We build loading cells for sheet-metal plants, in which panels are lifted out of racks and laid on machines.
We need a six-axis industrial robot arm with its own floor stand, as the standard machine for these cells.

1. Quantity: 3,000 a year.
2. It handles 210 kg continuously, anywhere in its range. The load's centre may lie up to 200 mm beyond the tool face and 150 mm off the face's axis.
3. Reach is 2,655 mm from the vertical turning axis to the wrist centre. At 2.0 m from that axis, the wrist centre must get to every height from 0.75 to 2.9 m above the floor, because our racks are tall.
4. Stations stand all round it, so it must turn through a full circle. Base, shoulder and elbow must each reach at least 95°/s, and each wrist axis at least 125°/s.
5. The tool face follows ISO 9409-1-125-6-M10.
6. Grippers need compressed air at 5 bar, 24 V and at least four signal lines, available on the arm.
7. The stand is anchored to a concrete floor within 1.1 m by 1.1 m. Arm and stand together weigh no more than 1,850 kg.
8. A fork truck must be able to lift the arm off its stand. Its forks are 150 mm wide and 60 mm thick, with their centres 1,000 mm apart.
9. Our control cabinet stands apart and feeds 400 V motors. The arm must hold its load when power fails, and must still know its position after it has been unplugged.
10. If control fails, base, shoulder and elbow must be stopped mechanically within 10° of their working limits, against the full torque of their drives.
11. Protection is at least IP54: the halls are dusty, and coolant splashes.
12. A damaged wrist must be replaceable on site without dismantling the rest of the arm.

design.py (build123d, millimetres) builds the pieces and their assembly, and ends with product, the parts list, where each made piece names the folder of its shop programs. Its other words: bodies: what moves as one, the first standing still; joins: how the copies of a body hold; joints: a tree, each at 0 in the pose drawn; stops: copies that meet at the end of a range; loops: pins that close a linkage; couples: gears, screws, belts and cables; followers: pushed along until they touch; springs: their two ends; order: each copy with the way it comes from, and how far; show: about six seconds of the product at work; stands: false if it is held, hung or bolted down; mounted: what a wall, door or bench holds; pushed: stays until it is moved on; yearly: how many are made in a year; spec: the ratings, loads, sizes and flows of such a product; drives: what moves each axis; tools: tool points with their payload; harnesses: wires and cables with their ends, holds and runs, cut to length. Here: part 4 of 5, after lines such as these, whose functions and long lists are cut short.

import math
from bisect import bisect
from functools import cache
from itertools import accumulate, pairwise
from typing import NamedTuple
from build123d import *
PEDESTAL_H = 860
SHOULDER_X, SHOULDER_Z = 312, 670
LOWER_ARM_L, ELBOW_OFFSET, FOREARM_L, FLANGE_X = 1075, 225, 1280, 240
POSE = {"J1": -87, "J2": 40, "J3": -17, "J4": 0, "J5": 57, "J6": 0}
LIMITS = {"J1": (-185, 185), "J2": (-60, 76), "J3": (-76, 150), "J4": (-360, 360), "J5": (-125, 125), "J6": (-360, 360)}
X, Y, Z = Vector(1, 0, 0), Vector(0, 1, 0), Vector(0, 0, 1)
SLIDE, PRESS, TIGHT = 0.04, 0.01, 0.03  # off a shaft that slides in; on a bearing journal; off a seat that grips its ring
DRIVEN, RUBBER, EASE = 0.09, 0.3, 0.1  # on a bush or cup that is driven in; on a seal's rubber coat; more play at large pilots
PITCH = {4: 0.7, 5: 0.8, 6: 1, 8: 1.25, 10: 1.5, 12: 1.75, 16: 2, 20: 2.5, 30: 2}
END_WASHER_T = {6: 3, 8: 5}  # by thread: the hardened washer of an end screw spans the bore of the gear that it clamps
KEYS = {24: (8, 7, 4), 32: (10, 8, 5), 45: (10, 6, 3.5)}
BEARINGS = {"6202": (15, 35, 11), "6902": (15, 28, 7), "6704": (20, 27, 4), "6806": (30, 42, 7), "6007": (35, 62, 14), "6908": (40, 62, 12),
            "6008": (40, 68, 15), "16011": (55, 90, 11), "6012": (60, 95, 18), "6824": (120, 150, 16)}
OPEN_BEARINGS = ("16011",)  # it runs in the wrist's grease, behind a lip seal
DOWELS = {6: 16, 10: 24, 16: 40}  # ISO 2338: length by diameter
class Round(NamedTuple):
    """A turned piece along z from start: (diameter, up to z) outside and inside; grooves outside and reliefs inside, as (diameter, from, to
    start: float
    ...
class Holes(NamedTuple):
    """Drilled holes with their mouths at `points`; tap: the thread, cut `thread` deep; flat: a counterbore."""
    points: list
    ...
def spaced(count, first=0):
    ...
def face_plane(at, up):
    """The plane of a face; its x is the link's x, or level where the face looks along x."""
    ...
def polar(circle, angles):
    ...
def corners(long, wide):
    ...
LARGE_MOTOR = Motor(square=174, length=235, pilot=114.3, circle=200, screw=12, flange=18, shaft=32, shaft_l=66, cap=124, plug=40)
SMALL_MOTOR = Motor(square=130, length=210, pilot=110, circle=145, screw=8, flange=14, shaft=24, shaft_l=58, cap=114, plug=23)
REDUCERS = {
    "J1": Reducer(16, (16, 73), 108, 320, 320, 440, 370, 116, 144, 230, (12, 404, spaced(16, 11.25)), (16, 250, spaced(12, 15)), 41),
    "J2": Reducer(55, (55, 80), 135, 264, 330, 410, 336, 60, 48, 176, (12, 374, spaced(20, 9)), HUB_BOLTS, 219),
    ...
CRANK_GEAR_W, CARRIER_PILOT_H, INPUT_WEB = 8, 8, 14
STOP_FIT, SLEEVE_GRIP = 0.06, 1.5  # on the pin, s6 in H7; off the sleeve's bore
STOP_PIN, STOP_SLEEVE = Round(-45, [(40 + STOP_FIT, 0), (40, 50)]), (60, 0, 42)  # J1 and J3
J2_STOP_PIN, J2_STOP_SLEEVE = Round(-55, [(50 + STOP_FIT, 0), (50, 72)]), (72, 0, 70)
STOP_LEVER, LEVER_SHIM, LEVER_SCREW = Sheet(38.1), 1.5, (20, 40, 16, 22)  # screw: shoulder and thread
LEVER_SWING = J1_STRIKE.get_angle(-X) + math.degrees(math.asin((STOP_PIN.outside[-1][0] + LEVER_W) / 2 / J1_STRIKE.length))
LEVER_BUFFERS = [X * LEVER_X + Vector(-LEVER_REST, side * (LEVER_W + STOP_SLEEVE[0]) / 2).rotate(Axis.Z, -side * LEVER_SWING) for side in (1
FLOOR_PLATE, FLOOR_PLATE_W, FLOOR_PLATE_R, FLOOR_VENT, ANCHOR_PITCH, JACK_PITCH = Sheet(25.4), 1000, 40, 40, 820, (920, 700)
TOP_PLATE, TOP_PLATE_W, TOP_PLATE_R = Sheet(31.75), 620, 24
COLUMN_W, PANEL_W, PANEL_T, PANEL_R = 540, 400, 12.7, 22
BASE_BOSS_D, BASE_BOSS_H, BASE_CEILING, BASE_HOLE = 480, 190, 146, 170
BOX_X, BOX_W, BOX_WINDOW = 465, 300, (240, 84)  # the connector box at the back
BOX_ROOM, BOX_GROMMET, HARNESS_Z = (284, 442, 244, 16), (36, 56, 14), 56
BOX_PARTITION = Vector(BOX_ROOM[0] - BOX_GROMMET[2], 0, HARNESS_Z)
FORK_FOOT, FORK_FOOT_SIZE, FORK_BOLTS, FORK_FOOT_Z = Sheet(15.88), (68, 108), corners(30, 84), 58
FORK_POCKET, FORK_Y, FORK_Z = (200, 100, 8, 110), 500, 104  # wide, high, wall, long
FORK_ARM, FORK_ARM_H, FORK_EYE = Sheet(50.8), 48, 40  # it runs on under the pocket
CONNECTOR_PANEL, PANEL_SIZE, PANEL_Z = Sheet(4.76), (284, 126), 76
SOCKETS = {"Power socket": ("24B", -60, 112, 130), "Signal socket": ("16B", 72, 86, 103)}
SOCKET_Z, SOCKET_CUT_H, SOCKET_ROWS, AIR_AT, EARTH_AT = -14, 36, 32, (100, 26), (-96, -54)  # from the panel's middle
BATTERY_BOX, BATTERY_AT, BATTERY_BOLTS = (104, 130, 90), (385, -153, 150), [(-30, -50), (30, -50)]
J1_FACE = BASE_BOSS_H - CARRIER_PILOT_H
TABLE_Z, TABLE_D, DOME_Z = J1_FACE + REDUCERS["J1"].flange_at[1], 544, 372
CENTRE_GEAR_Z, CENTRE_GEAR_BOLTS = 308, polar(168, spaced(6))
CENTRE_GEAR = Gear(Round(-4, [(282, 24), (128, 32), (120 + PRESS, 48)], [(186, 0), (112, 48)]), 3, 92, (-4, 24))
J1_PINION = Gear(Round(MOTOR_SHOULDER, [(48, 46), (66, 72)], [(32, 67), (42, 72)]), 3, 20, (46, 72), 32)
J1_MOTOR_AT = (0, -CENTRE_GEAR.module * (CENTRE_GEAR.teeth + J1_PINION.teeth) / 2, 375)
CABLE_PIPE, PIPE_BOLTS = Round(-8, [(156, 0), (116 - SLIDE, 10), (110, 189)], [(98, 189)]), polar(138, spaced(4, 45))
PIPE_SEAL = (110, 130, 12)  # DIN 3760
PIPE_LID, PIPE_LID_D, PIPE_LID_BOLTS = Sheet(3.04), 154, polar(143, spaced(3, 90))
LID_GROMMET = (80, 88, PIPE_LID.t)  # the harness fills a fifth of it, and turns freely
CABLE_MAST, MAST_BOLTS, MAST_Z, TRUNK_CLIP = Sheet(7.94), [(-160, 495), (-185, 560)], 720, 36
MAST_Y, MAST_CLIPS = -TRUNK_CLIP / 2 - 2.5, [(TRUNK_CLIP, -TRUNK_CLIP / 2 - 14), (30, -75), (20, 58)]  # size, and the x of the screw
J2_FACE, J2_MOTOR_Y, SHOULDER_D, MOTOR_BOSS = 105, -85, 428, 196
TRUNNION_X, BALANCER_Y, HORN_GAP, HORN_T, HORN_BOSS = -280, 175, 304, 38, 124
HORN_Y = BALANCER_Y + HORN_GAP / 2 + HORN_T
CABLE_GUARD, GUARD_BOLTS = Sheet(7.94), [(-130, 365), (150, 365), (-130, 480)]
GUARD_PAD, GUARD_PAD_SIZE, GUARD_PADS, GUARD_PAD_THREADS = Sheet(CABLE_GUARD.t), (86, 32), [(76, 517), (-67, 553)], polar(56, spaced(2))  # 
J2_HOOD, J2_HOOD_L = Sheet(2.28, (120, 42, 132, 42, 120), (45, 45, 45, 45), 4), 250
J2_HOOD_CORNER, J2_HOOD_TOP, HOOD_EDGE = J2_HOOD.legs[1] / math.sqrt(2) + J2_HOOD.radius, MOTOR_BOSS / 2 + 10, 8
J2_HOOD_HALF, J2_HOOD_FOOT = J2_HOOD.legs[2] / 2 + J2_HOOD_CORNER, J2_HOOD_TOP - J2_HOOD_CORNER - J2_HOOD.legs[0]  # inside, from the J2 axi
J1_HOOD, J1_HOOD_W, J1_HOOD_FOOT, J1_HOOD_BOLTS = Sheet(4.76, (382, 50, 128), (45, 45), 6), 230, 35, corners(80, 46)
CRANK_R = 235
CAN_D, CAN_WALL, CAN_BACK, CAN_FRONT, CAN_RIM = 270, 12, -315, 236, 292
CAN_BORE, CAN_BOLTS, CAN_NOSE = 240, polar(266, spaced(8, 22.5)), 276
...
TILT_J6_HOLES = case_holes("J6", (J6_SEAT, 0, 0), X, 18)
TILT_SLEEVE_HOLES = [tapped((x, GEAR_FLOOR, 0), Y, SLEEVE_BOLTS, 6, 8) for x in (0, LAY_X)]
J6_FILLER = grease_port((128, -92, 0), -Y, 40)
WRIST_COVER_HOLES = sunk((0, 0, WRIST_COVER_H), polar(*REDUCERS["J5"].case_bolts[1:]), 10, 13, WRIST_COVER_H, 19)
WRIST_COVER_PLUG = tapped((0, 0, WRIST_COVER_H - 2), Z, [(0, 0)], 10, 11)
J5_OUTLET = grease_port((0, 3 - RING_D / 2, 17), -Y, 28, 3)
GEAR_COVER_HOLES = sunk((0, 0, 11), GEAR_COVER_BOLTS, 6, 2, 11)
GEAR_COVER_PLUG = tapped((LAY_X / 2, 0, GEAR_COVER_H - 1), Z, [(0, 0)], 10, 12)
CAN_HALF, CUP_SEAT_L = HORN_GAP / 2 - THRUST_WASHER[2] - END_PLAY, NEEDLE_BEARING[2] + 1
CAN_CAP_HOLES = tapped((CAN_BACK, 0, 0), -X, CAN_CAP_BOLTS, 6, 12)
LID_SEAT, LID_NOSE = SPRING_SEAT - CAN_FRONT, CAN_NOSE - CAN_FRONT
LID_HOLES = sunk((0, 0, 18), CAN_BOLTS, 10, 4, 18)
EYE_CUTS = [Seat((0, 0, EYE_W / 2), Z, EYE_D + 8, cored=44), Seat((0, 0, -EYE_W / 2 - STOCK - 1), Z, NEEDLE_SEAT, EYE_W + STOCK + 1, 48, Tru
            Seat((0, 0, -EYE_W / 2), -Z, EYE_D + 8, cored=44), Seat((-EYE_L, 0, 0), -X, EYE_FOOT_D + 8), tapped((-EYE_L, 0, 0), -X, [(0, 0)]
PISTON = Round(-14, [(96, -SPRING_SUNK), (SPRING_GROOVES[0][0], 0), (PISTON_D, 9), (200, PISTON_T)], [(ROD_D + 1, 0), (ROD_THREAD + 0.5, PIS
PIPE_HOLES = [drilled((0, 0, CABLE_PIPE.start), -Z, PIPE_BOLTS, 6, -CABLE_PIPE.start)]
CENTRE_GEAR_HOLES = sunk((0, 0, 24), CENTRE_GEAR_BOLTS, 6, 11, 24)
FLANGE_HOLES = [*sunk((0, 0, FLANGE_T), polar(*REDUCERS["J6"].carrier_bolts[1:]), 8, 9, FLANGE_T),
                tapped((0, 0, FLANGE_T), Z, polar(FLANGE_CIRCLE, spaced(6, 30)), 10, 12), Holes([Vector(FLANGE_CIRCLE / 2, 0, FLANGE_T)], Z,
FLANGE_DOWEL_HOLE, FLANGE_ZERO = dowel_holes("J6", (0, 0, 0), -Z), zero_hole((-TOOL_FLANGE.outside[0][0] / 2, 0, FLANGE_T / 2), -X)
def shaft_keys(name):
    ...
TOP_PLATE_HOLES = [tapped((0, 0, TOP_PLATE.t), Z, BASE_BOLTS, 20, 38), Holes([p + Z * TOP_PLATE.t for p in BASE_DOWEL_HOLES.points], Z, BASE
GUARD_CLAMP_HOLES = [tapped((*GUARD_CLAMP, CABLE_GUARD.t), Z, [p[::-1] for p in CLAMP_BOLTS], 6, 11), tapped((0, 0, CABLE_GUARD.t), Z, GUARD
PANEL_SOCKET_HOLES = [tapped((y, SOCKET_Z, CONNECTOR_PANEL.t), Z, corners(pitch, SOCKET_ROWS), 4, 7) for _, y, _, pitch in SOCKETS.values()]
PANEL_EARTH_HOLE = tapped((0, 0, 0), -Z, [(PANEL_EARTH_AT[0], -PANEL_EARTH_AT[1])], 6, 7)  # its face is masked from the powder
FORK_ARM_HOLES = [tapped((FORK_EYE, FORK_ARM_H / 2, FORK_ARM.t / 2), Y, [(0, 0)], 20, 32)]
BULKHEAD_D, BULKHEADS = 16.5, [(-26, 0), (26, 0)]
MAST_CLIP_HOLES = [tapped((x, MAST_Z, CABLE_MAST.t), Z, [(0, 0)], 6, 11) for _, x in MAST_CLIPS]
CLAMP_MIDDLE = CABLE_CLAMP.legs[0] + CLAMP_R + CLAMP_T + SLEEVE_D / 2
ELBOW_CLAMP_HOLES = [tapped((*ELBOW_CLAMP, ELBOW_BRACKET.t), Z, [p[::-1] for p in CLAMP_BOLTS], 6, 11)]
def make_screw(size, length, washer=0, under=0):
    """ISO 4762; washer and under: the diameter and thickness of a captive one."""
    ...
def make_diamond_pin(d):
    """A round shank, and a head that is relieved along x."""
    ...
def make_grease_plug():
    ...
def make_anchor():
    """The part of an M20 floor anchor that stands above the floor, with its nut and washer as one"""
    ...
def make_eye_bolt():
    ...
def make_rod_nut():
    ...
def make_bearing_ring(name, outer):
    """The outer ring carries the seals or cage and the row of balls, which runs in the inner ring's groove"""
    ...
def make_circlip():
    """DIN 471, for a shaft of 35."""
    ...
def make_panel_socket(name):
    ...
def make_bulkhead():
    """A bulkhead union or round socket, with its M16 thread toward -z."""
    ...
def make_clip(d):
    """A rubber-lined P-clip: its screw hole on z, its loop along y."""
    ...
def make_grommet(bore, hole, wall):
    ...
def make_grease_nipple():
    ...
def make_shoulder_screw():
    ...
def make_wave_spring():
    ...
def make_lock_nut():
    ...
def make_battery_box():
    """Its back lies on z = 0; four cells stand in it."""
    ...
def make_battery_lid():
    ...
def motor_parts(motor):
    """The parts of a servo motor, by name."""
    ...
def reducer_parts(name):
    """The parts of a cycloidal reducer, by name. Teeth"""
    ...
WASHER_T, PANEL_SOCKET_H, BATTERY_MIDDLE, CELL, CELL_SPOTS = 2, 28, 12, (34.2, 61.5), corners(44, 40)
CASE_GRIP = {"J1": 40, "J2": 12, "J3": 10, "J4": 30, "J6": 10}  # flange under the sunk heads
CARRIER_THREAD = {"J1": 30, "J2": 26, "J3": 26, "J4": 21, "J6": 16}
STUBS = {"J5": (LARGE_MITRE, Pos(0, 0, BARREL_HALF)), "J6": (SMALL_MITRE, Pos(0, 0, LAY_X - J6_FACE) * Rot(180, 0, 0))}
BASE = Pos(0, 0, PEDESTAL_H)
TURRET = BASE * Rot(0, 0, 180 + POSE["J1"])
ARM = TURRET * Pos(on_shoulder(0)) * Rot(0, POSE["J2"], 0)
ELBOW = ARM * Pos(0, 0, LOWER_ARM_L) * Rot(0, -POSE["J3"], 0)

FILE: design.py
FOREARM = ELBOW * Pos(on_forearm(0))
WRIST = FOREARM * Pos(FOREARM_L, 0, 0) * Rot(POSE["J4"], 0, 0)
HAND = WRIST * Rot(0, -POSE["J5"], 0)
FLANGE = HAND * Rot(POSE["J6"], 0, 0)
ROD_WAY = on_shoulder(0) - (X * CRANK_R).rotate(Axis.Y, POSE["J2"]) - (TRUNNION_X, 0, SHOULDER_Z)
CAN = TURRET * Pos(TRUNNION_X, BALANCER_Y, SHOULDER_Z) * Rot(0, -math.degrees(math.atan2(ROD_WAY.Z, ROD_WAY.X)), 0)
EYE = CAN * Pos(ROD_WAY.length, 0, 0)
SPRING_L = SPRING_SEAT + ROD_SHOULDER - ROD_WAY.length

# ---------------------------------------------------------------- the list of pieces
YELLOW, BLACK, WHITE, DARK = "#f2cf0a paint", "#26262a paint", "#e6e2d6 paint", "blackened steel"
S235, IRON, ALLOY, GEAR_STEEL, C45, CRMO = "mild steel S235", "ductile iron", "aluminium A356", "case-hardening steel 16MnCr5", "steel C45", "alloy steel 42CrMo4"
# The iron castings are stress-relieved and the aluminium ones aged to T6 at the foundry, with no step of their own
MADE = [
    (S235, WHITE, ["Floor plate", "Top plate", "Column panel"]),
    (S235, BLACK, ["Fork foot", "Fork arm", "Fork pocket", "Connector panel", "Stop lever"]),
    (S235, YELLOW, ["Cable guard", "Guard pad", "Arm plate", "Cable clamp", "J1 hood", "J2 hood", "Side cover", "Front plate", "Elbow bracket", "Balancer cap", "Pipe lid"]),
    ("cast iron", BLACK, ["Base"]),
    (IRON, YELLOW, ["Turret", "Lower arm", "Wrist body", "Tilting housing", "Balancer case", "Balancer cover", "Rod eye"]),
    (ALLOY, YELLOW, ["Elbow housing", "Forearm", "Wrist cover", "Gear cover"]),
    (CRMO, "steel", ["Centre gear", "J1 pinion", "J4 pinion", "J5 pinion", "J6 pinion", "J4 wheel", "J5 wheel", "J6 wheel", "Cross gear"]),
    (C45, "steel", ["J4 tube", "J5 tube", "J6 shaft", "Bearing sleeve", "Cable pipe", "Piston"]),
    (CRMO, "steel", ["Quill", "J6 stub", "Cross shaft"]),
    (CRMO, "chrome", ["Balancer rod"]),
    (CRMO, DARK, ["Trunnion pin", "Rod pin", "Stop pin", "J2 stop pin", "Tool flange"]),
    ("spring steel", "steel", list(SPRINGS)),
    (S235, YELLOW, ["Cable mast"]),
    ("rubber NBR", "black rubber", ["Clamp liner"]),
]
PIECES = {name: {"folder": name.lower().replace(" ", "_"), "material": material, "finish": finish} for material, finish, names in MADE for name in names}
SHAPES = {name: globals()["make_" + piece["folder"]] for name, piece in PIECES.items()}
PLACES, BODIES, JOINS, JOINTS, STOPS, COUPLES, DRIVES = {}, {"base": []}, [], [], [], [], []


def bought(name, sold_as, shape, material="steel", finish="steel", **more):
    PIECES.setdefault(name, {"bought": sold_as, "material": material, "finish": finish, **more})
    SHAPES.setdefault(name, shape)
    return name


def thread(male, d, start, end, pitch=0):
    return {"male": male, "d": d, "pitch": pitch or PITCH[d], "from": list(start), "to": list(end)}


def fit(name, body, *places):
    """Sets copies of a piece on a body, and gives their names."""
    known = PLACES.setdefault(name, [])
    names = [f"{name}-{len(known) + k + 1}" for k in range(len(places))]
    known += places
    BODIES.setdefault(body, []).extend(names)
    return names


def on(link, at=(0, 0, 0), up=Z, turn=0):
    """The place of a piece whose z points along `up` of its link."""
    return link * face_plane(at, up).location * Rot(0, 0, turn)


def point(link, at=(0, 0, 0)):
    return list((link * Pos(at)).position)


def way(link, direction=Z):
    return list((link * Pos(direction)).position - link.position)


def put(copies, link, direction=Z, travel=80):
    return {"put": copies, "from": way(link, direction), "travel": travel}


def mount(name, body, place, direction=Z, travel=80):
    """Sets one copy, and gives the step that brings it in along its own `direction`."""
    return put(fit(name, body, place), place, direction, travel)


def group(name, steps, link, direction=Z, travel=200):
    return [{"group": name, "steps": steps}, put(["@" + name], link, direction, travel)]


def screws(size, length, body, link, holes, grip=0, washer=0):
    """The step that drives a screw into each of the holes, its head `grip` above the mouth."""
    kind, t = ("End screw", END_WASHER_T[size]) if washer > 2 * size else ("Screw", WASHER_T)
    name = f"{kind} M{size}x{length}" + f" washer {washer}" * bool(washer)
    if washer:
        bought(name, f"socket screw M{size}x{length} with captive hardened washer {washer}, {t} thick", lambda: make_screw(size, length, washer, t), finish=DARK,
               threads=[thread(True, size, (0, 0, 0), -Z * length)])
    else:
        bought(name, f"ISO4762 M{size}x{length}", lambda: make_screw(size, length), finish=DARK)
    return put(fit(name, body, *(on(link, p + holes.up * grip, holes.up) for p in holes.points)), link, holes.up, length + 5)


def one_by_one(step):
    return [step | {"put": [copy]} for copy in step["put"]]


def far_side(holes, through):
    return holes._replace(points=[p - holes.up * through for p in holes.points], up=-holes.up)


def end_screw(size, length, washer, body, place, z, up=Z):
    return screws(size, length, body, place, Holes([Z * z], up, size, 0), washer=washer)

def grease_plug(body, link, holes):
    name = bought("Grease plug", "sealing plug M10 with hexagon socket", make_grease_plug, finish=DARK, threads=[thread(True, 10, (0, 0, 0), -Z * 8)])
    return put(fit(name, body, *(on(link, p, holes.up) for p in holes.points)), link, holes.up, 15)


def bearing(number, place, inner, outer, direction=Z, travel=60):
    """A ball bearing; inner and outer: the ring's body, and the copy that it is pressed to, if any."""
    bore, d, wide = BEARINGS[number]
    rings, kind = [], f"open ball bearing {number}" if number in OPEN_BEARINGS else f"sealed ball bearing {number}-2RS"
    for ring, (body, seat) in (("inner", inner), ("outer", outer)):
        name = bought(f"Bearing {number} {ring} ring", f"{kind}, {bore} x {d} x {wide}", lambda ring=ring: make_bearing_ring(number, ring == "outer"))
        rings += fit(name, body, place)
        if seat:
            JOINS.append([rings[-1], seat, "press"])
    return put(rings, place, direction, travel)


def pressed(name, body, place, seat, direction=Z, travel=60):
    step = mount(name, body, place, direction, travel)
    JOINS.append([step["put"][0], seat, "press"])
    return step


def dowels(body, link, holes, seat):
    """The steps that drive a dowel half way into each of the holes."""
    d, long = holes.d, DOWELS[holes.d]
    name = bought(f"Dowel {d}x{long}", f"ISO2338 {d}x{long}", lambda: turned(Round(0, [(d, long)])))
    return [pressed(name, body, on(link, p - holes.up * long / 2, holes.up), seat, travel=long) for p in holes.points]


def diamond_pin(body, link, hole, seat, centre=(0, 0, 0)):
    """The step that drives one into the last of the holes, with its relief toward the axis through `centre`."""
    d, long, at = hole.d, DOWELS[hole.d], hole.points[-1]
    name = bought(f"Diamond pin {d}x{long}", f"hardened diamond locating pin {d} x {long}, shank m6, head e7", lambda: make_diamond_pin(d))
    radial = hole.up.cross(at - centre).cross(hole.up)
    return pressed(name, body, link * Plane(at - hole.up * long / 2, x_dir=radial, z_dir=hole.up).location, seat, travel=long)


def lip_seal(name, size, body, place, seat):
    shaft, d, wide = size
    bought(name, f"radial lip seal {shaft} x {d} x {wide}", lambda: tube(shaft - 0.4, d + RUBBER, -wide, 0), "rubber NBR", "black rubber")
    return pressed(name, body, place, seat, travel=100)


def grommet(size, body, place, seat, travel):
    name = bought(f"Grommet {size[0]}", "slit rubber cable grommet, bore {}, for a hole of {} in a wall of {:.0f}".format(*size), lambda: make_grommet(*size), "rubber NBR", "black rubber")
    JOINS.append([f"{name}-1", seat, "snap"])
    return mount(name, body, place, travel=travel)


def earth_screws(link, holes):
    name = bought("Earth screw", "ISO4762 M6x10", lambda: make_screw(6, 10), finish="zinc steel")
    return put(fit(name, "base", *(on(link, p, holes.up) for p in holes.points)), link, holes.up, 20)


def buffer(pin, shape, sleeve, body, place, seat):
    """The steps that press a stop pin home, and its sleeve over it."""
    bore, (d, low, high) = shape.outside[-1][0] - SLEEVE_GRIP, sleeve
    name = bought(f"Stop buffer {d}", f"polyurethane spring tube 90 Shore A, {d} x {bore} x {high - low}", lambda: tube(bore, d, low, high), "TPU", "black rubber")
    step = pressed(pin, body, place, seat, travel=80)
    return [step, pressed(name, body, place, step["put"][0], travel=80)]


def keyed(shaft, length, body, place, z, seat):
    """The step that taps a key into its P9 keyway."""
    wide, high, _ = KEYS[shaft]
    name = bought(f"Key {wide}x{high}x{length}", f"parallel key DIN 6885 A {wide}x{high}x{length}", lambda: key(shaft, length))
    return pressed(name, body, place * Pos(0, 0, z), seat, X, 10)


def shim(shaft, t, body, place):
    """The step that slides a shim ring on; it lies below its place."""
    outside = {15: 21, 20: 28, 35: 45}[shaft]
    return mount(bought(f"Shim {shaft}", f"shim ring DIN 988 {shaft} x {outside} x {t}", lambda: tube(shaft + 0.1, outside, -t, 0)), body, place)


def shimmed_mitre(gear, body, place):
    """The steps that slide a shim and a mitre gear on."""
    name = bought("Large mitre gear" if gear is LARGE_MITRE else "Small mitre gear",
                  f"hardened mitre gear, module {gear.module}, {gear.teeth} teeth, splined bore {gear.shaft}, lapped with its mate", lambda: mitre(gear), GEAR_STEEL)
    return [shim(gear.shaft, SHIM, body, place * Pos(0, 0, -gear.back)), mount(name, body, place, travel=120)]


def hinge(name, parent, body, place, **more):
    JOINTS.append({"name": name, "type": "hinge", "on": parent, "moves": body, "at": point(place), "axis": way(place), **more})


def couple(follows, drive, ratio, *between, **more):
    COUPLES.append({"follows": follows, "drive": drive, "ratio": ratio, "between": list(between), **more})


def meshed(place, teeth, mate, mate_teeth):
    """A gear's place, turned so that its teeth stand in the gaps of its mate."""
    def bearing_of(own, other):
        p = (own.inverse() * other * Pos(0, 0, -10)).position
        return math.degrees(math.atan2(p.Y, p.X))
    return place * Rot(0, 0, (bearing_of(place, mate) - (180 - bearing_of(mate, place) * mate_teeth) / teeth) % (360 / teeth))


MOTOR_NAMES = {LARGE_MOTOR: ("Large motor", "AC servo motor 5.5 kW 400 V, 30 N m and 17 A at stall, to 4000 rpm, with 90 V brake, absolute encoder and shaft seal", 29000),
               SMALL_MOTOR: ("Small motor", "AC servo motor 2.5 kW 400 V, 12 N m and 7 A at stall, to 4000 rpm, with 90 V brake, absolute encoder and shaft seal", 11000)}
# part: share of the unit's mass, material, finish
MOTOR_PARTS = {"flange": (0.09, "aluminium", BLACK), "stator": (0.47, "steel", BLACK), "back": (0.08, "aluminium", BLACK), "rotor": (0.24, "steel", "steel"),
               "cap": (0.006, "PBT-GF30", "#d8182c plastic"), "brake": (0.085, "steel", "steel"), "encoder": (0.009, "aluminium", "green plastic"),
               "front bearing": (0.01, "steel", "steel"), "rear bearing": (0.01, "steel", "steel"), "O-ring": (0.0001, "rubber NBR", "black rubber"),
               "shaft seal": (0.001, "rubber NBR", "black rubber")}
REDUCER_PARTS = ("case", "carrier", "disc", "crank", "input", "main bearing", "seal", "O-ring", "sun bearing")
REDUCER_GRAMS = {"J1": (34000, 32000, 6800, 1600, 1650, 2800, 400, 4, 560), "J2": (18800, 52000, 5600, 1700, 560, 2000, 300, 4), "J3": (11100, 30000, 3100, 1000, 540, 1200, 170, 3),
                 "J4": (6700, 5900, 1200, 340, 700, 580, 80, 2), "J5": (3800, 4100, 940, 350, 1000, 400, 55, 2), "J6": (3100, 4000, 480, 200, 300, 200, 30, 2)}
# At the joint: rated and peak N m, degrees a second. Rated is at most stall torque x ratio x 0.86.
RATINGS = {"J1": (4500, 11000, 120), "J2": (5600, 12000, 105), "J3": (5400, 11000, 110), "J4": (1360, 2700, 140), "J5": (1360, 2700, 140), "J6": (735, 1400, 220)}


SHARES = {"J5": {"front bearing": "J4"}, "J6": {"front bearing": "J4", "rear bearing": "J6 shaft with J5"}}


def servo(axis, motor, body, place):
    """Sets a motor, and gives its copies."""
    label, sold_as, grams = MOTOR_NAMES[motor]
    turning = {**{part: f"{axis} rotor with {joint[-2:]}" for part, joint in SHARES.get(axis, {}).items()}, "rotor": f"{axis} rotor"}
    copies = {}
    for part, (share, material, finish) in MOTOR_PARTS.items():
        more = {"threads": [thread(False, 8, Z * motor.shaft_l, Z * (motor.shaft_l - 24))]} if part == "rotor" else {}
        name = bought(f"{label} {part}", sold_as, lambda part=part: motor_parts(motor)[part], material, finish, grams=round(share * grams), **more)
        copies[part], = fit(name, turning.get(part, body), place)
    for parent, child in pairwise([body, *turning.values()]):
        hinge(child, parent, child, place)
    # The J6 motor turns with J4 as well as with J5
    DRIVES.append({"joint": axis, "by": [copies["stator"], copies["rotor"]], **dict(zip(("rated", "peak", "speed"), RATINGS[axis])), "brake": True,
                   **({"with": "J4"} if axis == "J5" else {"with": "J5"} if axis == "J6" else {})})
    return list(copies.values())


def motor_screws(motor, body, place):
    return screws(motor.screw, 35 if motor.screw > 8 else 30, body, place, motor_holes(motor, (0, 0, 0), -Z), motor.flange)


def reducer(axis, case, carrier, drive):
    """Sets a reducer, and gives its copies. case, carrier and drive: the body and the place of each."""
    unit, copies = REDUCERS[axis], []
    span, (size, circle, angles) = unit.length - unit.nose, unit.carrier_bolts
    threads = {"carrier": [thread(False, size, (x, y, 0), (x, y, -CARRIER_THREAD[axis])) for x, y in polar(circle, angles) if axis in CARRIER_THREAD]}
    if axis == "J1":
        threads["carrier"] += [thread(False, 6, (x, y, 0), (x, y, -14)) for x, y in PIPE_BOLTS]
        threads["input"] = [thread(False, 6, (x, y, J1_FACE - CENTRE_GEAR_Z), (x, y, -unit.length - CRANK_GEAR_W - 2.5)) for x, y in CENTRE_GEAR_BOLTS]
    if axis == "J6":
        threads["input"] = [thread(False, 6, *(point(STUBS[axis][1], Z * (-SMALL_MITRE.front - z)) for z in (0.5, 14.5)))]
    layout = {"case": (case, [Pos()]), "carrier": (carrier, [Pos()]), "input": (drive, [Pos()]), "seal": (case, [Pos()]), "O-ring": (case, [Pos()]),
              "main bearing": (case, [Pos(0, 0, -unit.nose - share * span) for share in (0.34, 1)]),
              "disc": (carrier, [Pos(0, 0, -unit.nose - share * span) for share in (0.56, 0.77)]),
              "crank": (carrier, [Pos(x, y) for x, y in polar(unit.cranks, spaced(3))]), **({"sun bearing": (carrier, [Pos()])} if axis == "J1" else {})}
    for part, ((body, place), shifts) in layout.items():
        look = ("rubber NBR", "black rubber") if part in ("seal", "O-ring") else ("steel", YELLOW if part == "case" and axis in ("J2", "J3") else DARK if part in ("case", "carrier") else "steel")
        name = bought(f"{axis} reducer {part}", f"cycloidal reducer {unit.ratio}:1, {RATINGS[axis][0]} N m, {unit.flange} across", lambda part=part: reducer_parts(axis)[part], *look,
                      grams=REDUCER_GRAMS[axis][REDUCER_PARTS.index(part)], **({"threads": threads[part]} if threads.get(part) else {}))
        copies += fit(name, body, *(place * shift for shift in shifts))
    return copies


def geared_motor(axis, motor, body, place, pinion, wheel, wheel_teeth):
    """The steps that key a pinion to its motor and bolt the two in, in mesh with the wheel at that place."""
    copies, rotor = servo(axis, motor, body, place), f"{axis} rotor"
    shaft = meshed(place, pinion.teeth, wheel, wheel_teeth)
    PLACES[f"{MOTOR_NAMES[motor][0]} rotor"][-1] = shaft
    steps = [{"put": copies}, mount(f"{axis} pinion", rotor, shaft), end_screw(8, 20, motor.shaft + 8, rotor, shaft, motor.shaft_l + 1)]
    return [*group(f"{axis} motor", steps, place, -Z, 130), motor_screws(motor, body, place)]


for name, parent, body, place in (("J1", "base", "turret", TURRET), ("J2", "turret", "lower arm", on(ARM, Y * J2_FACE, Y)), ("J3", "lower arm", "elbow", on(ELBOW, Y * J3_FACE, -Y)),
                                  ("J4", "elbow", "wrist", on(WRIST, X * WRIST_BACK, X)), ("J5", "wrist", "hand", on(WRIST, up=-Y)), ("J6", "hand", "flange", on(HAND, X * J6_FACE, X))):
    hinge(name, parent, body, place, range=[limit - POSE[name] for limit in LIMITS[name]])


# ---------------------------------------------------------------- putting it together, from the floor out
def pedestal():
    steps = [{"put": fit("Floor plate", "base", Pos())}]
    for turn in spaced(4):
        steps.append(mount("Column panel", "base", Rot(0, 0, turn) * Plane((PANEL_W / 2, PANEL_W / 2, FLOOR_PLATE.t), x_dir=X, z_dir=-Y).location, Y))
        JOINS.extend([steps[-1]["put"][0], plate, "weld"] for plate in ("Floor plate-1", "Top plate-1"))  # MAG fillets with a throat of 9
    JOINS.extend([f"Column panel-{k + 1}", f"Column panel-{(k + 1) % 4 + 1}", "weld"] for k in range(4))  # they close the column
    top, pins = Pos(0, 0, PEDESTAL_H - TOP_PLATE.t), TOP_PLATE_HOLES[1]
    steps += [mount("Top plate", "base", top), *dowels("base", top, pins._replace(points=pins.points[:1]), "Top plate-1"), diamond_pin("base", top, pins, "Top plate-1", pins.points[0])]
    anchor = bought("Anchor", "bonded floor anchor M20 with nut and washer", make_anchor, finish=DARK)
    return [*steps, put(fit(anchor, "base", *(Pos(x, y, FLOOR_PLATE.t) for x, y in corners(ANCHOR_PITCH, ANCHOR_PITCH))), BASE)]


def stop_lever():
    """The base, with its dowel and J1's stop."""
    pivot, (d, long, size, thread_l) = on(BASE, LEVER_HOLE.points[0]), LEVER_SCREW
    screw = bought("Shoulder screw", f"shoulder screw ISO 7379, {d} x {long}, M{size}", make_shoulder_screw, finish=DARK, threads=[thread(True, size, (0, 0, 0), -Z * thread_l)])
    steps = [{"put": fit("Base", "base", BASE)}, diamond_pin("base", BASE, BASE_J1_DOWEL, "Base-1")]
    hinge("stop lever", "base", "stop lever", pivot * Pos(0, 0, long / 2), range=[-LEVER_SWING, LEVER_SWING])
    for at, end in zip(LEVER_BUFFERS, (-LEVER_SWING, LEVER_SWING)):
        steps += buffer("Stop pin", STOP_PIN, STOP_SLEEVE, "base", on(BASE, at + Z * BASE_BOSS_H), "Base-1")
        STOPS.append({"joint": "stop lever", "at": end, "between": ["Stop lever-1", steps[-1]["put"][0]]})
    lever = pivot * Pos(0, 0, LEVER_SHIM)
    return [*steps, shim(d, LEVER_SHIM, "base", lever), mount("Stop lever", "stop lever", lever), mount(screw, "base", pivot)]


def swing():
    """The J1 reducer with its pipe and centre gear goes into the turret, and the base under both."""
    carrier, gear = on(BASE, Z * J1_FACE, -Z), TURRET * Pos(0, 0, CENTRE_GEAR_Z)
    case, pipe = on(TURRET, Z * J1_FACE, -Z), BASE * Pos(0, 0, J1_FACE)
    hinge("J1 gear", "turret", "J1 gear", gear)
    couple("J1 gear", "J1", -REDUCERS["J1"].ratio, "J1 reducer input-1", "J1 reducer crank-1", unit=True)
    couple("J1 rotor", "J1 gear", CENTRE_GEAR.teeth / J1_PINION.teeth, "J1 pinion-1", "Centre gear-1")
    centre = [{"put": fit("Centre gear", "J1 gear", gear)}, bearing("6824", gear * Pos(0, 0, 32), ("J1 gear", "Centre gear-1"), ("turret", None))]
    drive = [{"put": reducer("J1", ("turret", case), ("base", carrier), ("J1 gear", case))},
             mount("Cable pipe", "base", pipe, -Z, 220), screws(6, 20, "base", pipe, PIPE_HOLES[0]),
             *group("centre gear", centre, gear, travel=80), screws(6, 20, "J1 gear", gear, CENTRE_GEAR_HOLES[1])]
    lid = TURRET * Pos(0, 0, DOME_Z)
    lined = [{"put": fit("Pipe lid", "turret", lid)}, grommet(LID_GROMMET, "turret", lid, "Pipe lid-1", 15)]
    steps = [{"put": fit("Turret", "turret", TURRET)}, *group("J1 drive", drive, TURRET, -Z), screws(12, 60, "turret", TURRET, TURRET_J1_HOLES, CASE_GRIP["J1"]),
             lip_seal("Pipe seal", PIPE_SEAL, "turret", lid, "Turret-1"), *group("pipe lid", lined, lid, travel=30), screws(5, 10, "turret", TURRET, TURRET_LID_HOLES, PIPE_LID.t),
             pressed("Stop pin", "turret", on(TURRET, J1_STOP_AT, -Z), "Turret-1"), *group("base", stop_lever(), BASE, -Z, 120), screws(16, 60, "base", BASE, BASE_CARRIER_HOLES),
             *clip(TRUNK_CLIP, "base", BASE, BASE_CLIP_HOLE, 90), grommet(BOX_GROMMET, "base", on(BASE, BOX_PARTITION, X), "Base-1", 220),
             earth_screws(BASE, BASE_EARTH_HOLE), earth_screws(BASE, BOX_EARTH_HOLES), grease_plug("base", BASE, J1_DRAIN_HOLE), screws(8, 12, "turret", TURRET, TURRET_SPARE_HOLES)]
    return [*group("swing unit", steps, BASE), *one_by_one(screws(20, 65, "base", BASE, BASE_FOOT_HOLES)),
            *geared_motor("J1", LARGE_MOTOR, "turret", J1_MOTOR, J1_PINION, gear * Rot(180, 0, 0), CENTRE_GEAR.teeth)]


def clamp(body, link, holes):
    """The steps that screw a cable clamp over its liner, to two holes."""
    a, b = holes.points
    place = link * Plane((a + b) / 2, x_dir=b - a, z_dir=holes.up).location
    steps = [mount("Clamp liner", body, on(place, Z * SLEEVE_D / 2, -Y), Y, 55), mount("Cable clamp", body, place * Pos(-CLAMP_MIDDLE, 0, 0), travel=55), screws(6, 10, body, link, holes, CLAMP_T)]
    CLAMPS.append({"by": steps[0]["put"][0], "at": point(place, Z * SLEEVE_D / 2), "along": way(place, Y)})
    return steps


def clip(d, body, link, hole, turn):
    """The steps that screw a P-clip to a hole; turn: the side that its loop lies on."""
    place = on(link, hole.points[0], hole.up, turn)
    name = bought(f"Cable clip {d}", f"rubber-lined P-clip DIN 3016, {d} x 15", lambda: make_clip(d), finish="zinc steel")
    steps = [mount(name, body, place, travel=20), screws(6, 12, body, link, hole, 2)]
    CLAMPS.append({"by": steps[0]["put"][0], "at": point(place, (d / 2 + 14, 0, d / 2 + 2.5)), "along": way(place, Y)})
    return steps


def bulkhead(name, sold_as, finish, body, place, wall):
    bought(name, sold_as, make_bulkhead, "brass", finish, threads=[thread(True, 16, (0, 0, 0), -Z * 20, 1)])
    nut = bought("Lock nut", "lock nut M16x1", make_lock_nut, "brass", "nickel", threads=[thread(False, 16, (0, 0, 0), Z * 5, 1)])
    return [mount(name, body, place * Pos(0, 0, wall), travel=30), mount(nut, body, place * Pos(0, 0, -5), -Z, 30)]


def base_fittings():
    panel = on(BASE, (BOX_X, 0, PANEL_Z), X)
    fitted = [{"put": fit("Connector panel", "base", panel)}, *bulkhead(*AIR_UNION, "base", panel * Pos(AIR_AT), CONNECTOR_PANEL.t), earth_screws(panel, PANEL_EARTH_HOLE)]
    for (name, (size, y, _, _)), holes in zip(SOCKETS.items(), PANEL_SOCKET_HOLES):
        bought(name, f"heavy-duty bulkhead socket, size {size}, with gasket and crimp inserts", lambda name=name: make_panel_socket(name), "aluminium", "light grey paint", grams=250)
        fitted += [mount(name, "base", panel * Pos(y, SOCKET_Z, CONNECTOR_PANEL.t)), screws(4, 8, "base", panel, holes, 4)]
    box, lid = on(BASE, BATTERY_AT, -Y), Vector(0, BATTERY_MIDDLE, BATTERY_BOX[1])
    holder = "battery case for four D cells, 6 V, with contacts, 0.5 A fuse and socket"
    bought("Battery box", holder, make_battery_box, "ABS", "#303034 plastic", grams=300, threads=[thread(False, 5, lid, lid - Z * 14)])
    bought("Battery lid", "lid of the " + holder, make_battery_lid, "ABS", "#303034 plastic", grams=40)
    bought("Cell", "alkaline cell LR20 1.5 V", lambda: tube(0, CELL[0], -CELL[1], 0), grams=140)
    return [*group("connector panel", fitted, panel, travel=60), screws(6, 14, "base", BASE, BASE_PANEL_HOLES, CONNECTOR_PANEL.t),
            mount("Battery box", "base", box), screws(6, 12, "base", BASE, BASE_BATTERY_HOLES, 4), put(fit("Cell", "base", *(box * Pos(lid + spot) for spot in CELL_SPOTS)), box),
            mount("Battery lid", "base", box * Pos(lid), travel=20), screws(5, 16, "base", box, Holes([lid], Z, 5, 0), 4)]


def fork_brackets():
    steps = []
    eye = bought("Eye bolt", "eye bolt DIN 580 M20", make_eye_bolt, finish=DARK, threads=[thread(True, 20, (0, 0, 0), -Z * 30)])
    for k, ((at, out), holes) in enumerate(zip(FORK_SEATS, BASE_FORK_HOLES), 1):
        foot, across = on(BASE, at, out), out.cross(Z)
        arm = BASE * Plane(at + out * FORK_FOOT.t - across * FORK_ARM.t / 2, x_dir=out, z_dir=across).location
        welded = [{"put": fit("Fork foot", "base", foot)}, mount("Fork arm", "base", arm, X), mount("Fork pocket", "base", BASE * Pos(at.X, out.Y * FORK_Y, FORK_Z))]
        JOINS.extend([f"Fork arm-{k}", f"Fork {piece}-{k}", "weld"] for piece in ("foot", "pocket"))  # MAG fillets
        steps += [*group(f"fork bracket {k}", welded, foot, travel=30), screws(12, 40, "base", BASE, holes, FORK_FOOT.t), mount(eye, "base", Pos(point(arm, FORK_ARM_HOLES[0].points[0])))]
    return steps


def shoulder():
    case = on(TURRET, on_shoulder(J2_FACE), Y)
    couple("J2 rotor", "J2", REDUCERS["J2"].ratio, "J2 reducer input-1", "J2 reducer crank-1", unit=True)
    arm = [{"put": fit("Lower arm", "lower arm", ARM)}, *(diamond_pin("lower arm", ARM, hole, "Lower arm-1", Z * z) for hole, (z, *_) in zip(ARM_DOWEL_HOLES, ARM_HUBS)),
           *buffer("Stop pin", STOP_PIN, STOP_SLEEVE, "lower arm", on(ARM, J3_STOP_AT, -Y), "Lower arm-1"),
           *(screws(6, 14, "lower arm", ARM, holes._replace(points=holes.points[:2] + holes.points[-2:])) for holes in ARM_SPARE_HOLES)]
    return [put(reducer("J2", ("turret", case), ("lower arm", on(ARM, Y * J2_FACE, Y)), ("J2 rotor", J2_MOTOR * Pos(0, 0, J2_FACE - J2_MOTOR_Y))), case, travel=150),
            screws(12, 30, "turret", TURRET, TURRET_J2_HOLES, CASE_GRIP["J2"]),
            put(servo("J2", LARGE_MOTOR, "turret", J2_MOTOR), J2_MOTOR, -Z), motor_screws(LARGE_MOTOR, "turret", J2_MOTOR), end_screw(8, 35, 32, "J2 rotor", J2_MOTOR, LARGE_MOTOR.shaft_l + 1 + INPUT_WEB),
            *(step for at in J2_STOPS for step in buffer("J2 stop pin", J2_STOP_PIN, J2_STOP_SLEEVE, "turret", on(TURRET, at, Y), "Turret-1")),
            *group("lower arm", arm, ARM, Y, 60), screws(12, 90, "lower arm", ARM, ARM_HUB_HOLES[0]), *(grease_plug("lower arm", ARM, hole) for hole in ARM_PLUG_HOLES),
            *(grease_plug("turret", TURRET, holes) for holes in (TURRET_PLUG_HOLES, J2_OUTLET[1]))]


def balancer():
    rod, lid, eye = on(EYE, up=-X), on(CAN, X * CAN_FRONT, X), on(EYE, up=Y)
    hinge("balancer", "turret", "balancer", on(CAN, up=Y))
    JOINTS.append({"name": "balancer rod", "type": "slide", "on": "balancer", "moves": "rod", "at": point(CAN, X * CAN_NOSE), "axis": way(CAN, X)})
    bore, d, wide = NEEDLE_BEARING
    needles = bought("Needle bearing", f"drawn cup needle bearing HK{bore}{wide}-RS, sealed at its outer end", lambda: tube(bore + TIGHT, d, 0, wide), grams=80)
    washer = bought("Thrust washer", "bronze thrust washer {} x {} x {}".format(*THRUST_WASHER), lambda: tube(*THRUST_WASHER[:2], -THRUST_WASHER[2], 0), "bronze", "bronze")
    nipple = bought("Grease nipple", "grease nipple DIN 71412 A M10", make_grease_nipple, finish="zinc steel", threads=[thread(True, 10, (0, 0, 0), -Z * 6)])
    bush = bought("Rod bush", "sintered bronze bush {} x {} x {}, bore E7".format(*ROD_BUSH), lambda: tube(ROD_D + BUSH_OVERSIZE, ROD_BUSH[1] + DRIVEN, -ROD_BUSH[2], 0), "bronze", "bronze")
    nut = bought("Rod nut", "hexagon nut DIN 934 M30x2", make_rod_nut, threads=[thread(False, ROD_THREAD, (0, 0, 0), Z * 24)])
    PIECES["Balancer rod"]["threads"] = [thread(True, ROD_THREAD, Z * ROD.start, Z * ROD.grooves[0][1]), thread(True, ROD_THREAD, Z * ROD.outside[-1][1], Z * ROD.grooves[1][2])]
    PIECES["Rod eye"]["threads"] = [thread(False, ROD_THREAD, -X * EYE_L, X * (EYE_CUTS[-1].thread - EYE_L))]
    piston = [{"put": fit("Balancer rod", "rod", rod)}, mount("Piston", "rod", rod * Pos(0, 0, ROD_SHOULDER)), mount(nut, "rod", rod * Pos(0, 0, ROD_SHOULDER + PISTON.outside[-1][1]))]
    cover = [{"put": fit("Balancer cover", "balancer", lid)}, pressed(bush, "balancer", lid * Pos(0, 0, LID_NOSE - BUSH_SUNK), "Balancer cover-1", travel=80)]
    rod_end = [{"put": fit("Rod eye", "rod", eye)}, *(pressed(needles, "rod", on(EYE, Y * side * (EYE_W / 2 - wide), Y * side), "Rod eye-1") for side in (1, -1))]
    steps = [{"put": fit("Balancer case", "balancer", CAN)}, *(pressed(needles, "balancer", on(CAN, Y * side * (CAN_HALF - CUP_SEAT_L), Y * side), "Balancer case-1") for side in (1, -1)),
             *group("piston", piston, CAN, X, 520), *(mount(name, "balancer", on(CAN, X * (SPRING_SEAT - SPRING_L), X), travel=600) for name in SPRINGS),
             *group("balancer cover", cover, lid), screws(10, 30, "balancer", lid, LID_HOLES[1]), *group("rod end", rod_end, CAN, X, 50),
             mount("Balancer cap", "balancer", on(CAN, X * CAN_BACK, -X)), screws(6, 12, "balancer", CAN, CAN_CAP_HOLES, CAN_CAP.t)]
    steps = group("balancer", steps, CAN, -X, 500)
    for side, holes in zip((1, -1), TURRET_PIN_HOLES):
        pin = on(TURRET, on_trunnion(side, HORN_T), Y * side)
        fitted = [{"put": fit("Trunnion pin", "turret", pin)}, mount(washer, "turret", pin * Pos(0, 0, -HORN_T), -Z), mount(nipple, "turret", pin * Pos(0, 0, PIN_HEAD[1]))]
        steps += [*group(f"trunnion {len(PLACES[washer])}", fitted, pin, travel=80), screws(6, 20, "turret", TURRET, holes, PIN_GRIP)]
    pin = on(ARM, (-CRANK_R, LUG_FACE, 0), Y)
    return [*steps, mount("Rod pin", "lower arm", pin, travel=150), screws(6, 20, "lower arm", ARM, ARM_PIN_HOLES, PIN_GRIP), mount(nipple, "lower arm", pin * Pos(0, 0, PIN_HEAD[1]))]


def elbow():
    case = on(ELBOW, Y * J3_FACE, Y)
    couple("J3 rotor", "J3", REDUCERS["J3"].ratio, "J3 reducer input-1", "J3 reducer crank-1", unit=True)
    spring = bought("Wave spring", "wave spring washer for a bearing of 42, 100 N", make_wave_spring, "spring steel", DARK, flexible=True)
    steps = [{"put": fit("Elbow housing", "elbow", ELBOW)}, diamond_pin("elbow", ELBOW, ELBOW_DOWEL_HOLE, "Elbow housing-1", on_forearm(0)), diamond_pin("elbow", ELBOW, ELBOW_J3_DOWEL, "Elbow housing-1"),
             mount(spring, "elbow", on(FOREARM, X * REAR_SEAT, X), travel=120),
             put(reducer("J3", ("elbow", case), ("lower arm", on(ARM, (0, J3_FACE, LOWER_ARM_L), Y)), ("J3 rotor", J3_MOTOR * Pos(0, 0, J3_FACE - J3_MOTOR_Y))), case, travel=120),
             screws(12, 35, "elbow", ELBOW, ELBOW_J3_HOLES, CASE_GRIP["J3"]), put(servo("J3", LARGE_MOTOR, "elbow", J3_MOTOR), J3_MOTOR, -Z), motor_screws(LARGE_MOTOR, "elbow", J3_MOTOR),
             end_screw(8, 35, 32, "J3 rotor", J3_MOTOR, LARGE_MOTOR.shaft_l + 1 + INPUT_WEB), mount("Elbow bracket", "elbow", ELBOW_BRACKET_PLACE, -Z, 15),
             screws(8, 20, "elbow", ELBOW, ELBOW_BRACKET_HOLES, ELBOW_BRACKET.t), *(grease_plug("elbow", ELBOW, hole) for hole in (ELBOW_PLUG_HOLE, J3_OUTLET[1], GEARBOX_OUTLET[1])),
             mount("Side cover", "elbow", on(ELBOW, Y * (J3_SEAT + SIDE_COVER.t), -Y), -Z, 40), screws(6, 12, "elbow", ELBOW, ELBOW_COVER_HOLES, SIDE_COVER.t)]
    return [*group("elbow", steps, ELBOW, -Y, 60), screws(12, 120, "lower arm", ARM, ARM_HUB_HOLES[1])]


def cross_drive(name, shaft, sleeve, holes):
    """A short shaft with a mitre gear, in two bearings in its sleeve."""
    copy, = fit("Cross shaft", name, shaft)
    hinge(name, "hand", name, shaft * Pos(0, 0, -60))
    steps = [{"put": [copy]}, bearing("6202", shaft * Pos(0, 0, -44), (name, copy), ("hand", None)), mount("Bearing sleeve", "hand", sleeve, -Z, 100),
             bearing("6202", shaft * Pos(0, 0, -86), (name, copy), ("hand", None), -Z),
             *shimmed_mitre(SMALL_MITRE, name, shaft), end_screw(6, 12, 20, name, shaft, -SMALL_MITRE.front)]
    return [*group(name, steps, sleeve, -Z, 120), screws(6, 14, "hand", HAND, holes, 8)]

def wrist():
    """The wrist with both its reducers; also the places of the J5 and J6 shafts, as their gears clock them."""
    j5, j6 = on(WRIST, -Y * BARREL_HALF, Y), on(HAND, X * J6_FACE, X)
    j5_gear, j6_gear = j5 * STUBS["J5"][1], j6 * STUBS["J6"][1]
    small, large, sleeves = SMALL_MITRE.teeth, LARGE_MITRE.teeth, [on(HAND, X * x, -Y) for x in (0, LAY_X)]
    lay = meshed(sleeves[1], small, j6_gear, small)
    cross = meshed(sleeves[0], CROSS_GEAR.teeth, lay, CROSS_GEAR.teeth)
    inner, quill = meshed(on(WRIST, up=X), small, cross, small), meshed(on(WRIST, up=X), large, j5_gear, large)
    ring = bought("Circlip", "circlip DIN 471 35 x 1.5", make_circlip, "spring steel", DARK, flexible=True)

    def circlip(body, place, seat):
        step = mount(ring, body, place * Pos(0, 0, -LARGE_MITRE.front), travel=10)
        JOINS.append([step["put"][0], seat, "snap"])
        return step

    hinge("J5 input", "hand", "J5 input", j5)
    hinge("J5 shaft", "wrist", "J5 shaft", quill * Pos(0, 0, -150))
    hinge("J6 input", "hand", "J6 input", j6)
    hinge("J6 shaft with J5", "wrist", "J6 shaft with J5", inner * Pos(0, 0, -36))
    hinge("J6 shaft", "J6 shaft with J5", "J6 shaft", inner * Pos(0, 0, -36))
    quill_shim, quill_gear = shimmed_mitre(LARGE_MITRE, "J5 shaft", quill)
    stub = [{"put": fit("J6 stub", "J6 shaft", inner)}, bearing("6704", inner * Pos(0, 0, -170), ("J6 shaft", "J6 stub-1"), ("J5 shaft", None), travel=160)]
    spindle = [{"put": fit("Quill", "J5 shaft", quill)}, bearing("6007", quill * Pos(0, 0, -72), ("J5 shaft", "Quill-1"), ("wrist", None)),
               bearing("6008", quill * Pos(0, 0, WRIST_BACK), ("J5 shaft", "Quill-1"), ("wrist", None), -Z), quill_shim,
               *group("J6 stub", stub, inner, -Z, 220), bearing("6902", inner * Pos(0, 0, -40), ("J6 shaft with J5", None), ("J5 shaft", None))]
    j6_unit = [{"put": reducer("J6", ("hand", j6), ("flange", on(FLANGE, X * J6_FACE, X)), ("J6 input", j6))},
               *shimmed_mitre(SMALL_MITRE, "J6 input", j6_gear), end_screw(6, 12, 20, "J6 input", j6_gear, -SMALL_MITRE.front)]
    stub_shim, stub_gear = shimmed_mitre(SMALL_MITRE, "J6 shaft", inner)
    j5_unit = [{"put": reducer("J5", ("hand", on(HAND, -Y * BARREL_HALF, Y)), ("wrist", j5), ("J5 input", j5))}, *dowels("wrist", WRIST, J5_DOWELS, "J5 reducer carrier-1"),
               *shimmed_mitre(LARGE_MITRE, "J5 input", j5_gear), circlip("J5 input", j5_gear, "J5 reducer input-1")]
    for name, (d, high), grams in (("Bore cap", BORE_CAP, 25), ("Flange cap", FLANGE_CAP, 10)):
        bought(name, f"rubber-covered sealing cap {d} x {high}", lambda d=d, high=high: tube(0, d + RUBBER, 0, high), "rubber NBR", "black rubber", grams=grams)
    cover, lid, flange = on(HAND, Y * (-BARREL_HALF - REDUCERS["J5"].flange_at[1]), -Y), on(HAND, Y * GEAR_RIM, Y), on(FLANGE, X * J6_FACE, X)
    steps = [{"put": fit("Wrist body", "wrist", WRIST)}, {"put": quill_gear["put"], "path": [way(WRIST, X * 44), way(WRIST, -Y * 120)]},
             *group("quill", [*spindle, stub_shim], WRIST, -X, 240), circlip("J5 shaft", quill, "Quill-1") | {"travel": 120}, stub_gear, end_screw(6, 12, 20, "J6 shaft", inner, -SMALL_MITRE.front),
             pressed("Bore cap", "wrist", on(WRIST, X * BORE_CAP_X, X), "Wrist body-1"), *(grease_plug("wrist", WRIST, hole) for _, hole in BARREL_PORTS),
             bearing("16011", on(WRIST, Y * (BARREL_HALF - J5_SEAT_L), Y), ("hand", None), ("wrist", "Wrist body-1")), lip_seal("J5 seal", J5_SEAL, "wrist", on(WRIST, Y * BARREL_HALF, Y), "Wrist body-1"),
             mount("Tilting housing", "hand", HAND, X, 220), diamond_pin("wrist", WRIST, WRIST_J4_DOWEL, "Wrist body-1"),
             *group("J5 reducer", j5_unit, WRIST, -Y, 120),
             screws(10, 75, "wrist", WRIST, WRIST_J5_HOLES, REDUCERS["J5"].length - 1), mount("Wrist cover", "hand", cover), screws(10, 50, "hand", cover, WRIST_COVER_HOLES[1], washer=18),
             *cross_drive("J6 cross shaft", cross, sleeves[0], TILT_SLEEVE_HOLES[0]), *cross_drive("J6 lay shaft", lay, sleeves[1], TILT_SLEEVE_HOLES[1])]
    for body, place in (("J6 cross shaft", cross), ("J6 lay shaft", lay)):
        steps += [mount("Cross gear", body, place, -Z), end_screw(6, 12, 20, body, place, CROSS_GEAR.blank.start, -Z)]
    steps += [mount("Gear cover", "hand", lid), screws(6, 20, "hand", lid, GEAR_COVER_HOLES[1]), *group("J6 reducer", j6_unit, j6, travel=90),
              screws(10, 25, "hand", HAND, TILT_J6_HOLES, CASE_GRIP["J6"]),
              *group("flange", [{"put": fit("Tool flange", "flange", flange)}, diamond_pin("flange", flange, FLANGE_DOWEL_HOLE, "Tool flange-1")], flange), screws(8, 20, "flange", flange, FLANGE_HOLES[1]),
              pressed("Flange cap", "flange", flange * Pos(0, 0, 2), "Tool flange-1"),
              grease_plug("hand", cover, WRIST_COVER_PLUG), grease_plug("hand", cover, J5_OUTLET[1]), grease_plug("hand", lid, GEAR_COVER_PLUG), grease_plug("hand", HAND, J6_FILLER[1])]
    couple("J5 input", "J5", REDUCERS["J5"].ratio, "J5 reducer input-1", "J5 reducer crank-1", unit=True)
    couple("J5 shaft", "J5 input", 1 / REDUCERS["J5"].ratio - 1, "Large mitre gear-1", "Large mitre gear-2")  # 1:1, but the input's angle is counted from the hand
    couple("J6 input", "J6", REDUCERS["J6"].ratio, "J6 reducer input-1", "J6 reducer crank-1", unit=True)
    couple("J6 lay shaft", "J6 input", 1, "Small mitre gear-4", "Small mitre gear-1")
    couple("J6 cross shaft", "J6 lay shaft", -1, "Cross gear-1", "Cross gear-2")
    couple("J6 shaft", "J6 cross shaft", -1, "Small mitre gear-2", "Small mitre gear-3")
    couple("J6 shaft with J5", "J5", -1, "Small mitre gear-2", "Small mitre gear-3")
    return steps, {"J4": on(FOREARM, X * FOREARM_L, X), "J5": quill, "J6": inner}


def forearm():
    """The wrist goes on the forearm, the shafts and their wheels in from behind, and all of it on the elbow."""
    wrist_steps, shafts = wrist()
    case, wheels = on(FOREARM, X * J4_FACE, X), {name: place * Pos(0, 0, GEARBOX_BACK - FOREARM_L) for name, place in shafts.items()}
    hinge("J4 shaft", "elbow", "J4 shaft", wheels["J4"] * Pos(0, 0, 130))
    couple("J4 shaft", "J4", REDUCERS["J4"].ratio, "J4 reducer input-1", "J4 reducer crank-1", unit=True)

    def drive_tube(name, piece):
        d, _, _, _, length = SHAFTS[name]
        if d not in KEYS:
            return [put(fit(piece, f"{name} shaft", shafts[name]), FOREARM, -X, 1000)]
        keys = [keyed(d, length, f"{name} shaft", shafts[name], z, f"{piece}-1") for z in shaft_keys(name)]
        return group(piece, [{"put": fit(piece, f"{name} shaft", shafts[name])}, *keys], FOREARM, -X, 1000)

    def wheel(name, *bearings):
        """Its bearings are pressed on at the bench; each is (number, z, the side it comes from, the outer ring's body and seat)."""
        piece, body, place = f"{name} wheel", f"{name} shaft", wheels[name]
        fitted = [{"put": fit(piece, body, place)}, *(bearing(number, place * Pos(0, 0, z), (body, f"{piece}-1"), outer, side) for number, z, side, outer in bearings)]
        return group(piece, fitted, place, -Z)

    steps = [{"put": fit("Forearm", "elbow", FOREARM)}, lip_seal("J4 seal", J4_SEAL, "elbow", on(FOREARM, X * J4_SEAL_X, X), "Forearm-1"),
             put(reducer("J4", ("elbow", case), ("wrist", on(WRIST, X * WRIST_BACK, X)), ("J4 shaft", case)), case, travel=120),
             lip_seal("Tube seal", TUBE_SEAL, "J4 shaft", case * Pos(0, 0, INPUT_WEB - REDUCERS["J4"].length), "J4 reducer input-1"),
             screws(8, 45, "elbow", FOREARM, FOREARM_J4_HOLES, CASE_GRIP["J4"]), *(grease_plug("elbow", FOREARM, hole) for _, hole in J4_PORTS), *group("wrist", wrist_steps, FOREARM, X, 950),
             *one_by_one(screws(10, 35, "wrist", WRIST, far_side(WRIST_J4_HOLES, WRIST_FLANGE_T))),
             *drive_tube("J4", "J4 tube"), *wheel("J4", ("6012", 120, Z, ("elbow", "Forearm-1"))),  # a split plate under the wheel presses on the outer ring
             *drive_tube("J5", "J5 tube"), *wheel("J5", ("6908", 88, Z, ("J4 shaft", None))),
             *drive_tube("J6", "J6 shaft"), *wheel("J6", ("6806", 66, Z, ("J5 shaft", None)), ("6806", 29, -Z, ("elbow", None)))]
    steps = [*group("forearm", steps, FOREARM, X, 150), *one_by_one(screws(12, 40, "elbow", ELBOW, ELBOW_ROOT_HOLES, ROOT_FLANGE[1], 24))]
    for name, place in WRIST_MOTORS.items():
        for rotor, joint in [(f"{name} rotor", f"{name} shaft"), *((f"{name} rotor with {joint[-2:]}", joint) for joint in SHARES.get(name, {}).values())]:
            couple(rotor, joint, -WHEELS[name].teeth / PINIONS[name].teeth, f"{name} pinion-1", f"{name} wheel-1")
        steps += geared_motor(name, SMALL_MOTOR, "elbow", place, PINIONS[name], wheels[name], WHEELS[name].teeth)
    return steps


def cable_holds():
    guard = on(TURRET, Y * (HORN_Y + CABLE_GUARD.t), -Y)
    pads = put(fit("Guard pad", "turret", *(guard * Pos(*at, -GUARD_PAD.t) for at in GUARD_PADS)), guard, -Z, 20)
    JOINS.extend([pad, "Cable guard-1", "weld"] for pad in pads["put"])  # MAG fillets
    return [*clamp("turret", TURRET, TURRET_CLAMP_HOLES), *group("cable guard", [{"put": fit("Cable guard", "turret", guard)}, pads, *clamp("turret", guard, GUARD_CLAMP_HOLES[0])], TURRET, Y, 80),
            screws(8, 20, "turret", TURRET, TURRET_GUARD_HOLES, CABLE_GUARD.t), screws(6, 10, "turret", guard, far_side(GUARD_CLAMP_HOLES[1], CABLE_GUARD.t)),
            *(step for holes in ARM_CLAMP_HOLES for step in clamp("lower arm", ARM, holes)),
            *clamp("elbow", ELBOW_BRACKET_PLACE, far_side(ELBOW_CLAMP_HOLES[0], ELBOW_BRACKET.t)),
            *clip(20, "turret", TURRET, TURRET_CLIP_HOLE, -135), *clip(22, "elbow", ELBOW, ELBOW_CLIP_HOLE, 90),
            *(step for p in FOREARM_PAD_HOLES.points for step in clip(14, "elbow", FOREARM, FOREARM_PAD_HOLES._replace(points=[p]), -90))]


def cable_mast():
    """Its clips are closed on the harness before it is screwed to the inner horn."""
    mast = on(TURRET, Y * MAST_Y, -Y)
    steps = [{"put": fit("Cable mast", "turret", mast)}]
    for (d, x), hole in zip(MAST_CLIPS, MAST_CLIP_HOLES):
        steps += clip(d, "turret", mast, hole if x > 0 else far_side(hole, CABLE_MAST.t), 180 * (x < -TRUNK_CLIP))
    return [*group("cable mast", steps, mast, travel=20), screws(8, 20, "turret", TURRET, TURRET_MAST_HOLES, CABLE_MAST.t)]


def covers():
    """What closes over the harness."""
    plate = on(ELBOW, FRONT_PLATE_AT, X)
    outlets = [{"put": fit("Front plate", "elbow", plate)}, *bulkhead(*AIR_UNION, "elbow", plate * Pos(BULKHEADS[0]), FRONT_PLATE.t),
               *bulkhead("Tool socket", "M12 panel socket, 8 pins, for the tool's signals", "nickel", "elbow", plate * Pos(BULKHEADS[1]), FRONT_PLATE.t)]
    j2_hood = TURRET * Plane(on_shoulder(J2_MOTOR_Y + 2 * HOOD_EDGE - J2_HOOD_L / 2) + (J2_HOOD_HALF + J2_HOOD.t, 0, J2_HOOD_FOOT), x_dir=Z, z_dir=-X).location
    j1_hood = TURRET * Plane(J1_HOOD_AT - (0, J1_HOOD.t, J1_HOOD_FOOT), x_dir=Z, z_dir=Y).location
    return [*group("front plate", outlets, plate, travel=60), screws(6, 12, "elbow", ELBOW, ELBOW_PLATE_HOLES, FRONT_PLATE.t),
            mount("Arm plate", "lower arm", on(ARM, ARM_PLATE_AT, Y)), screws(6, 12, "lower arm", ARM, ARM_PLATE_HOLES, ARM_PLATE.t),
            mount("J1 hood", "turret", j1_hood, -Z, 220), screws(6, 14, "turret", TURRET, TURRET_J1_HOOD_HOLES, J1_HOOD.t),
            mount("J2 hood", "turret", j2_hood, X, 220), *(screws(6, 12, "turret", TURRET, holes, J2_HOOD.t) for holes in TURRET_J2_HOOD_HOLES)]


AIR_UNION = ("Air union", "push-in bulkhead union for 8 mm hose", "nickel")
ELBOW_BRACKET_PLACE = on(ELBOW, X * (GEARBOX_BACK - ELBOW_BRACKET.t), X)
# Each motor is turned so that its sockets look toward its cables.
J1_MOTOR, J2_MOTOR, J3_MOTOR = on(TURRET, J1_MOTOR_AT, -Z), on(TURRET, on_shoulder(J2_MOTOR_Y), Y, 90), on(ELBOW, Y * J3_MOTOR_Y, Y)
WRIST_MOTORS = {name: on(ELBOW, at, X, 90 if name == "J4" else 180) for name, at in WRIST_MOTOR_SPOTS.items()}
CLAMPS = []
ORDER = [*pedestal(), *swing(), *fork_brackets(), *shoulder(), *elbow(), *forearm(), *balancer(), *cable_holds(), *cable_mast(), *base_fittings(), *covers()]


# ---------------------------------------------------------------- wiring
# The cabinet with the six-axis amplifier and the stop circuit stands apart. Its stop buttons drop the servo power and the brake supply.
#   Servo power, 400 V three-phase from the amplifier, which limits each current: the power socket to each motor's plug, with an earth core.
#     6 mm2 and M40 for J1 to J3 (17 A at stall, 40 A for a second); 2.5 mm2 and M23 for J4 to J6 (7 A, 14 A).
#     The cores are unscreened fine-stranded singles, to bear J1's twist. Outside the connector box they lie in closed PUR sleeves.
#     The M40 housings don't pass the box's grommet, and go on their crimped contacts after threading.
#     The socket is a frame of six modules: three of 4 x 40 A for J1 to J3, two of 6 x 16 A for J4 to J6, and one of 12 x 10 A for the brakes.
#   Brakes, 90 V DC, 0.4 A each, fused on the stop board: the same socket and plugs, 0.75 mm2. They close without power.
#   Encoders, 5 V, 0.3 A each, and their serial lines to the amplifier: the signal socket to each motor's M17 plug, in screened pairs. The supply pair is 0.5 mm2, the others 0.25.
#   Encoder memory, 6 V from the four cells on the base, fused in their case: spliced inside the base to a pair of each encoder cable, so it holds with the robot unplugged.
#   Tool, 24 V, fused at 1 A in the cabinet, inputs, outputs and the hand-broken line: the signal socket to the M12 socket at the elbow. Air: union to union.
#   Earth: the socket's frame and the panel each have a strap to a screw of their own on the base. The drain wires of the six encoder cables and the tool cable
#     meet in a splice, which goes to a third screw, and through the signal socket to the cabinet; at the far end each goes to the shell of its plug.
# J1 twists the 0.87 m between the base's clip and the mast's, 0.6 m of it on the axis. The cables are torsion types, for 360 degrees a metre each way.
MOTORS = {"J1": (LARGE_MOTOR, J1_MOTOR), "J2": (LARGE_MOTOR, J2_MOTOR), "J3": (LARGE_MOTOR, J3_MOTOR), **{axis: (SMALL_MOTOR, place) for axis, place in WRIST_MOTORS.items()}}
LINED_CLAMPS = ("turret", "guard", "arm foot", "arm head", "elbow")
HOLDS = dict(zip(("base", *LINED_CLAMPS, "turret clip", "elbow clip", "forearm 1", "forearm 2", "mast", "mast back", "mast front"), CLAMPS))
CORE_COLOURS = ("red", "black", "green", "yellow", "grey", "pink", "white", "brown")
TOOL_NETS = ("+24V", "0V tool", "RI1", "RI2", "RO1", "RO2", "HBK", "PPABN")
INSERTS = {"power": ("Power socket", "heavy-duty 36", 40), "signals": ("Signal socket", "heavy-duty 72", 10)}  # housing, contacts, amps of the largest
POWER_MODULES = {"J1 to J3": (-22, 40, 6), "J4 to J6": (15, 16, 4), "brakes": (37, 10, 2.5)}  # twelve contacts each: y from the socket's middle, amps, largest core
PANEL_FACE = BOX_X + CONNECTOR_PANEL.t
AIR_HOSE, AIR_INLET = {"kind": "blue PU hose 8x5", "d": 8}, Vector(PANEL_FACE, *AIR_AT) + Z * PANEL_Z


def lead(copy, by, link, at, out, **more):
    return {"on": copy, "by": by, "at": point(link, at), "out": way(link, out), **more}


def breakout(link, at, along):
    return {"at": point(link, at), "along": way(link, Vector(along).normalized())}


def led(link, *points):
    return [point(link, p) for p in points]
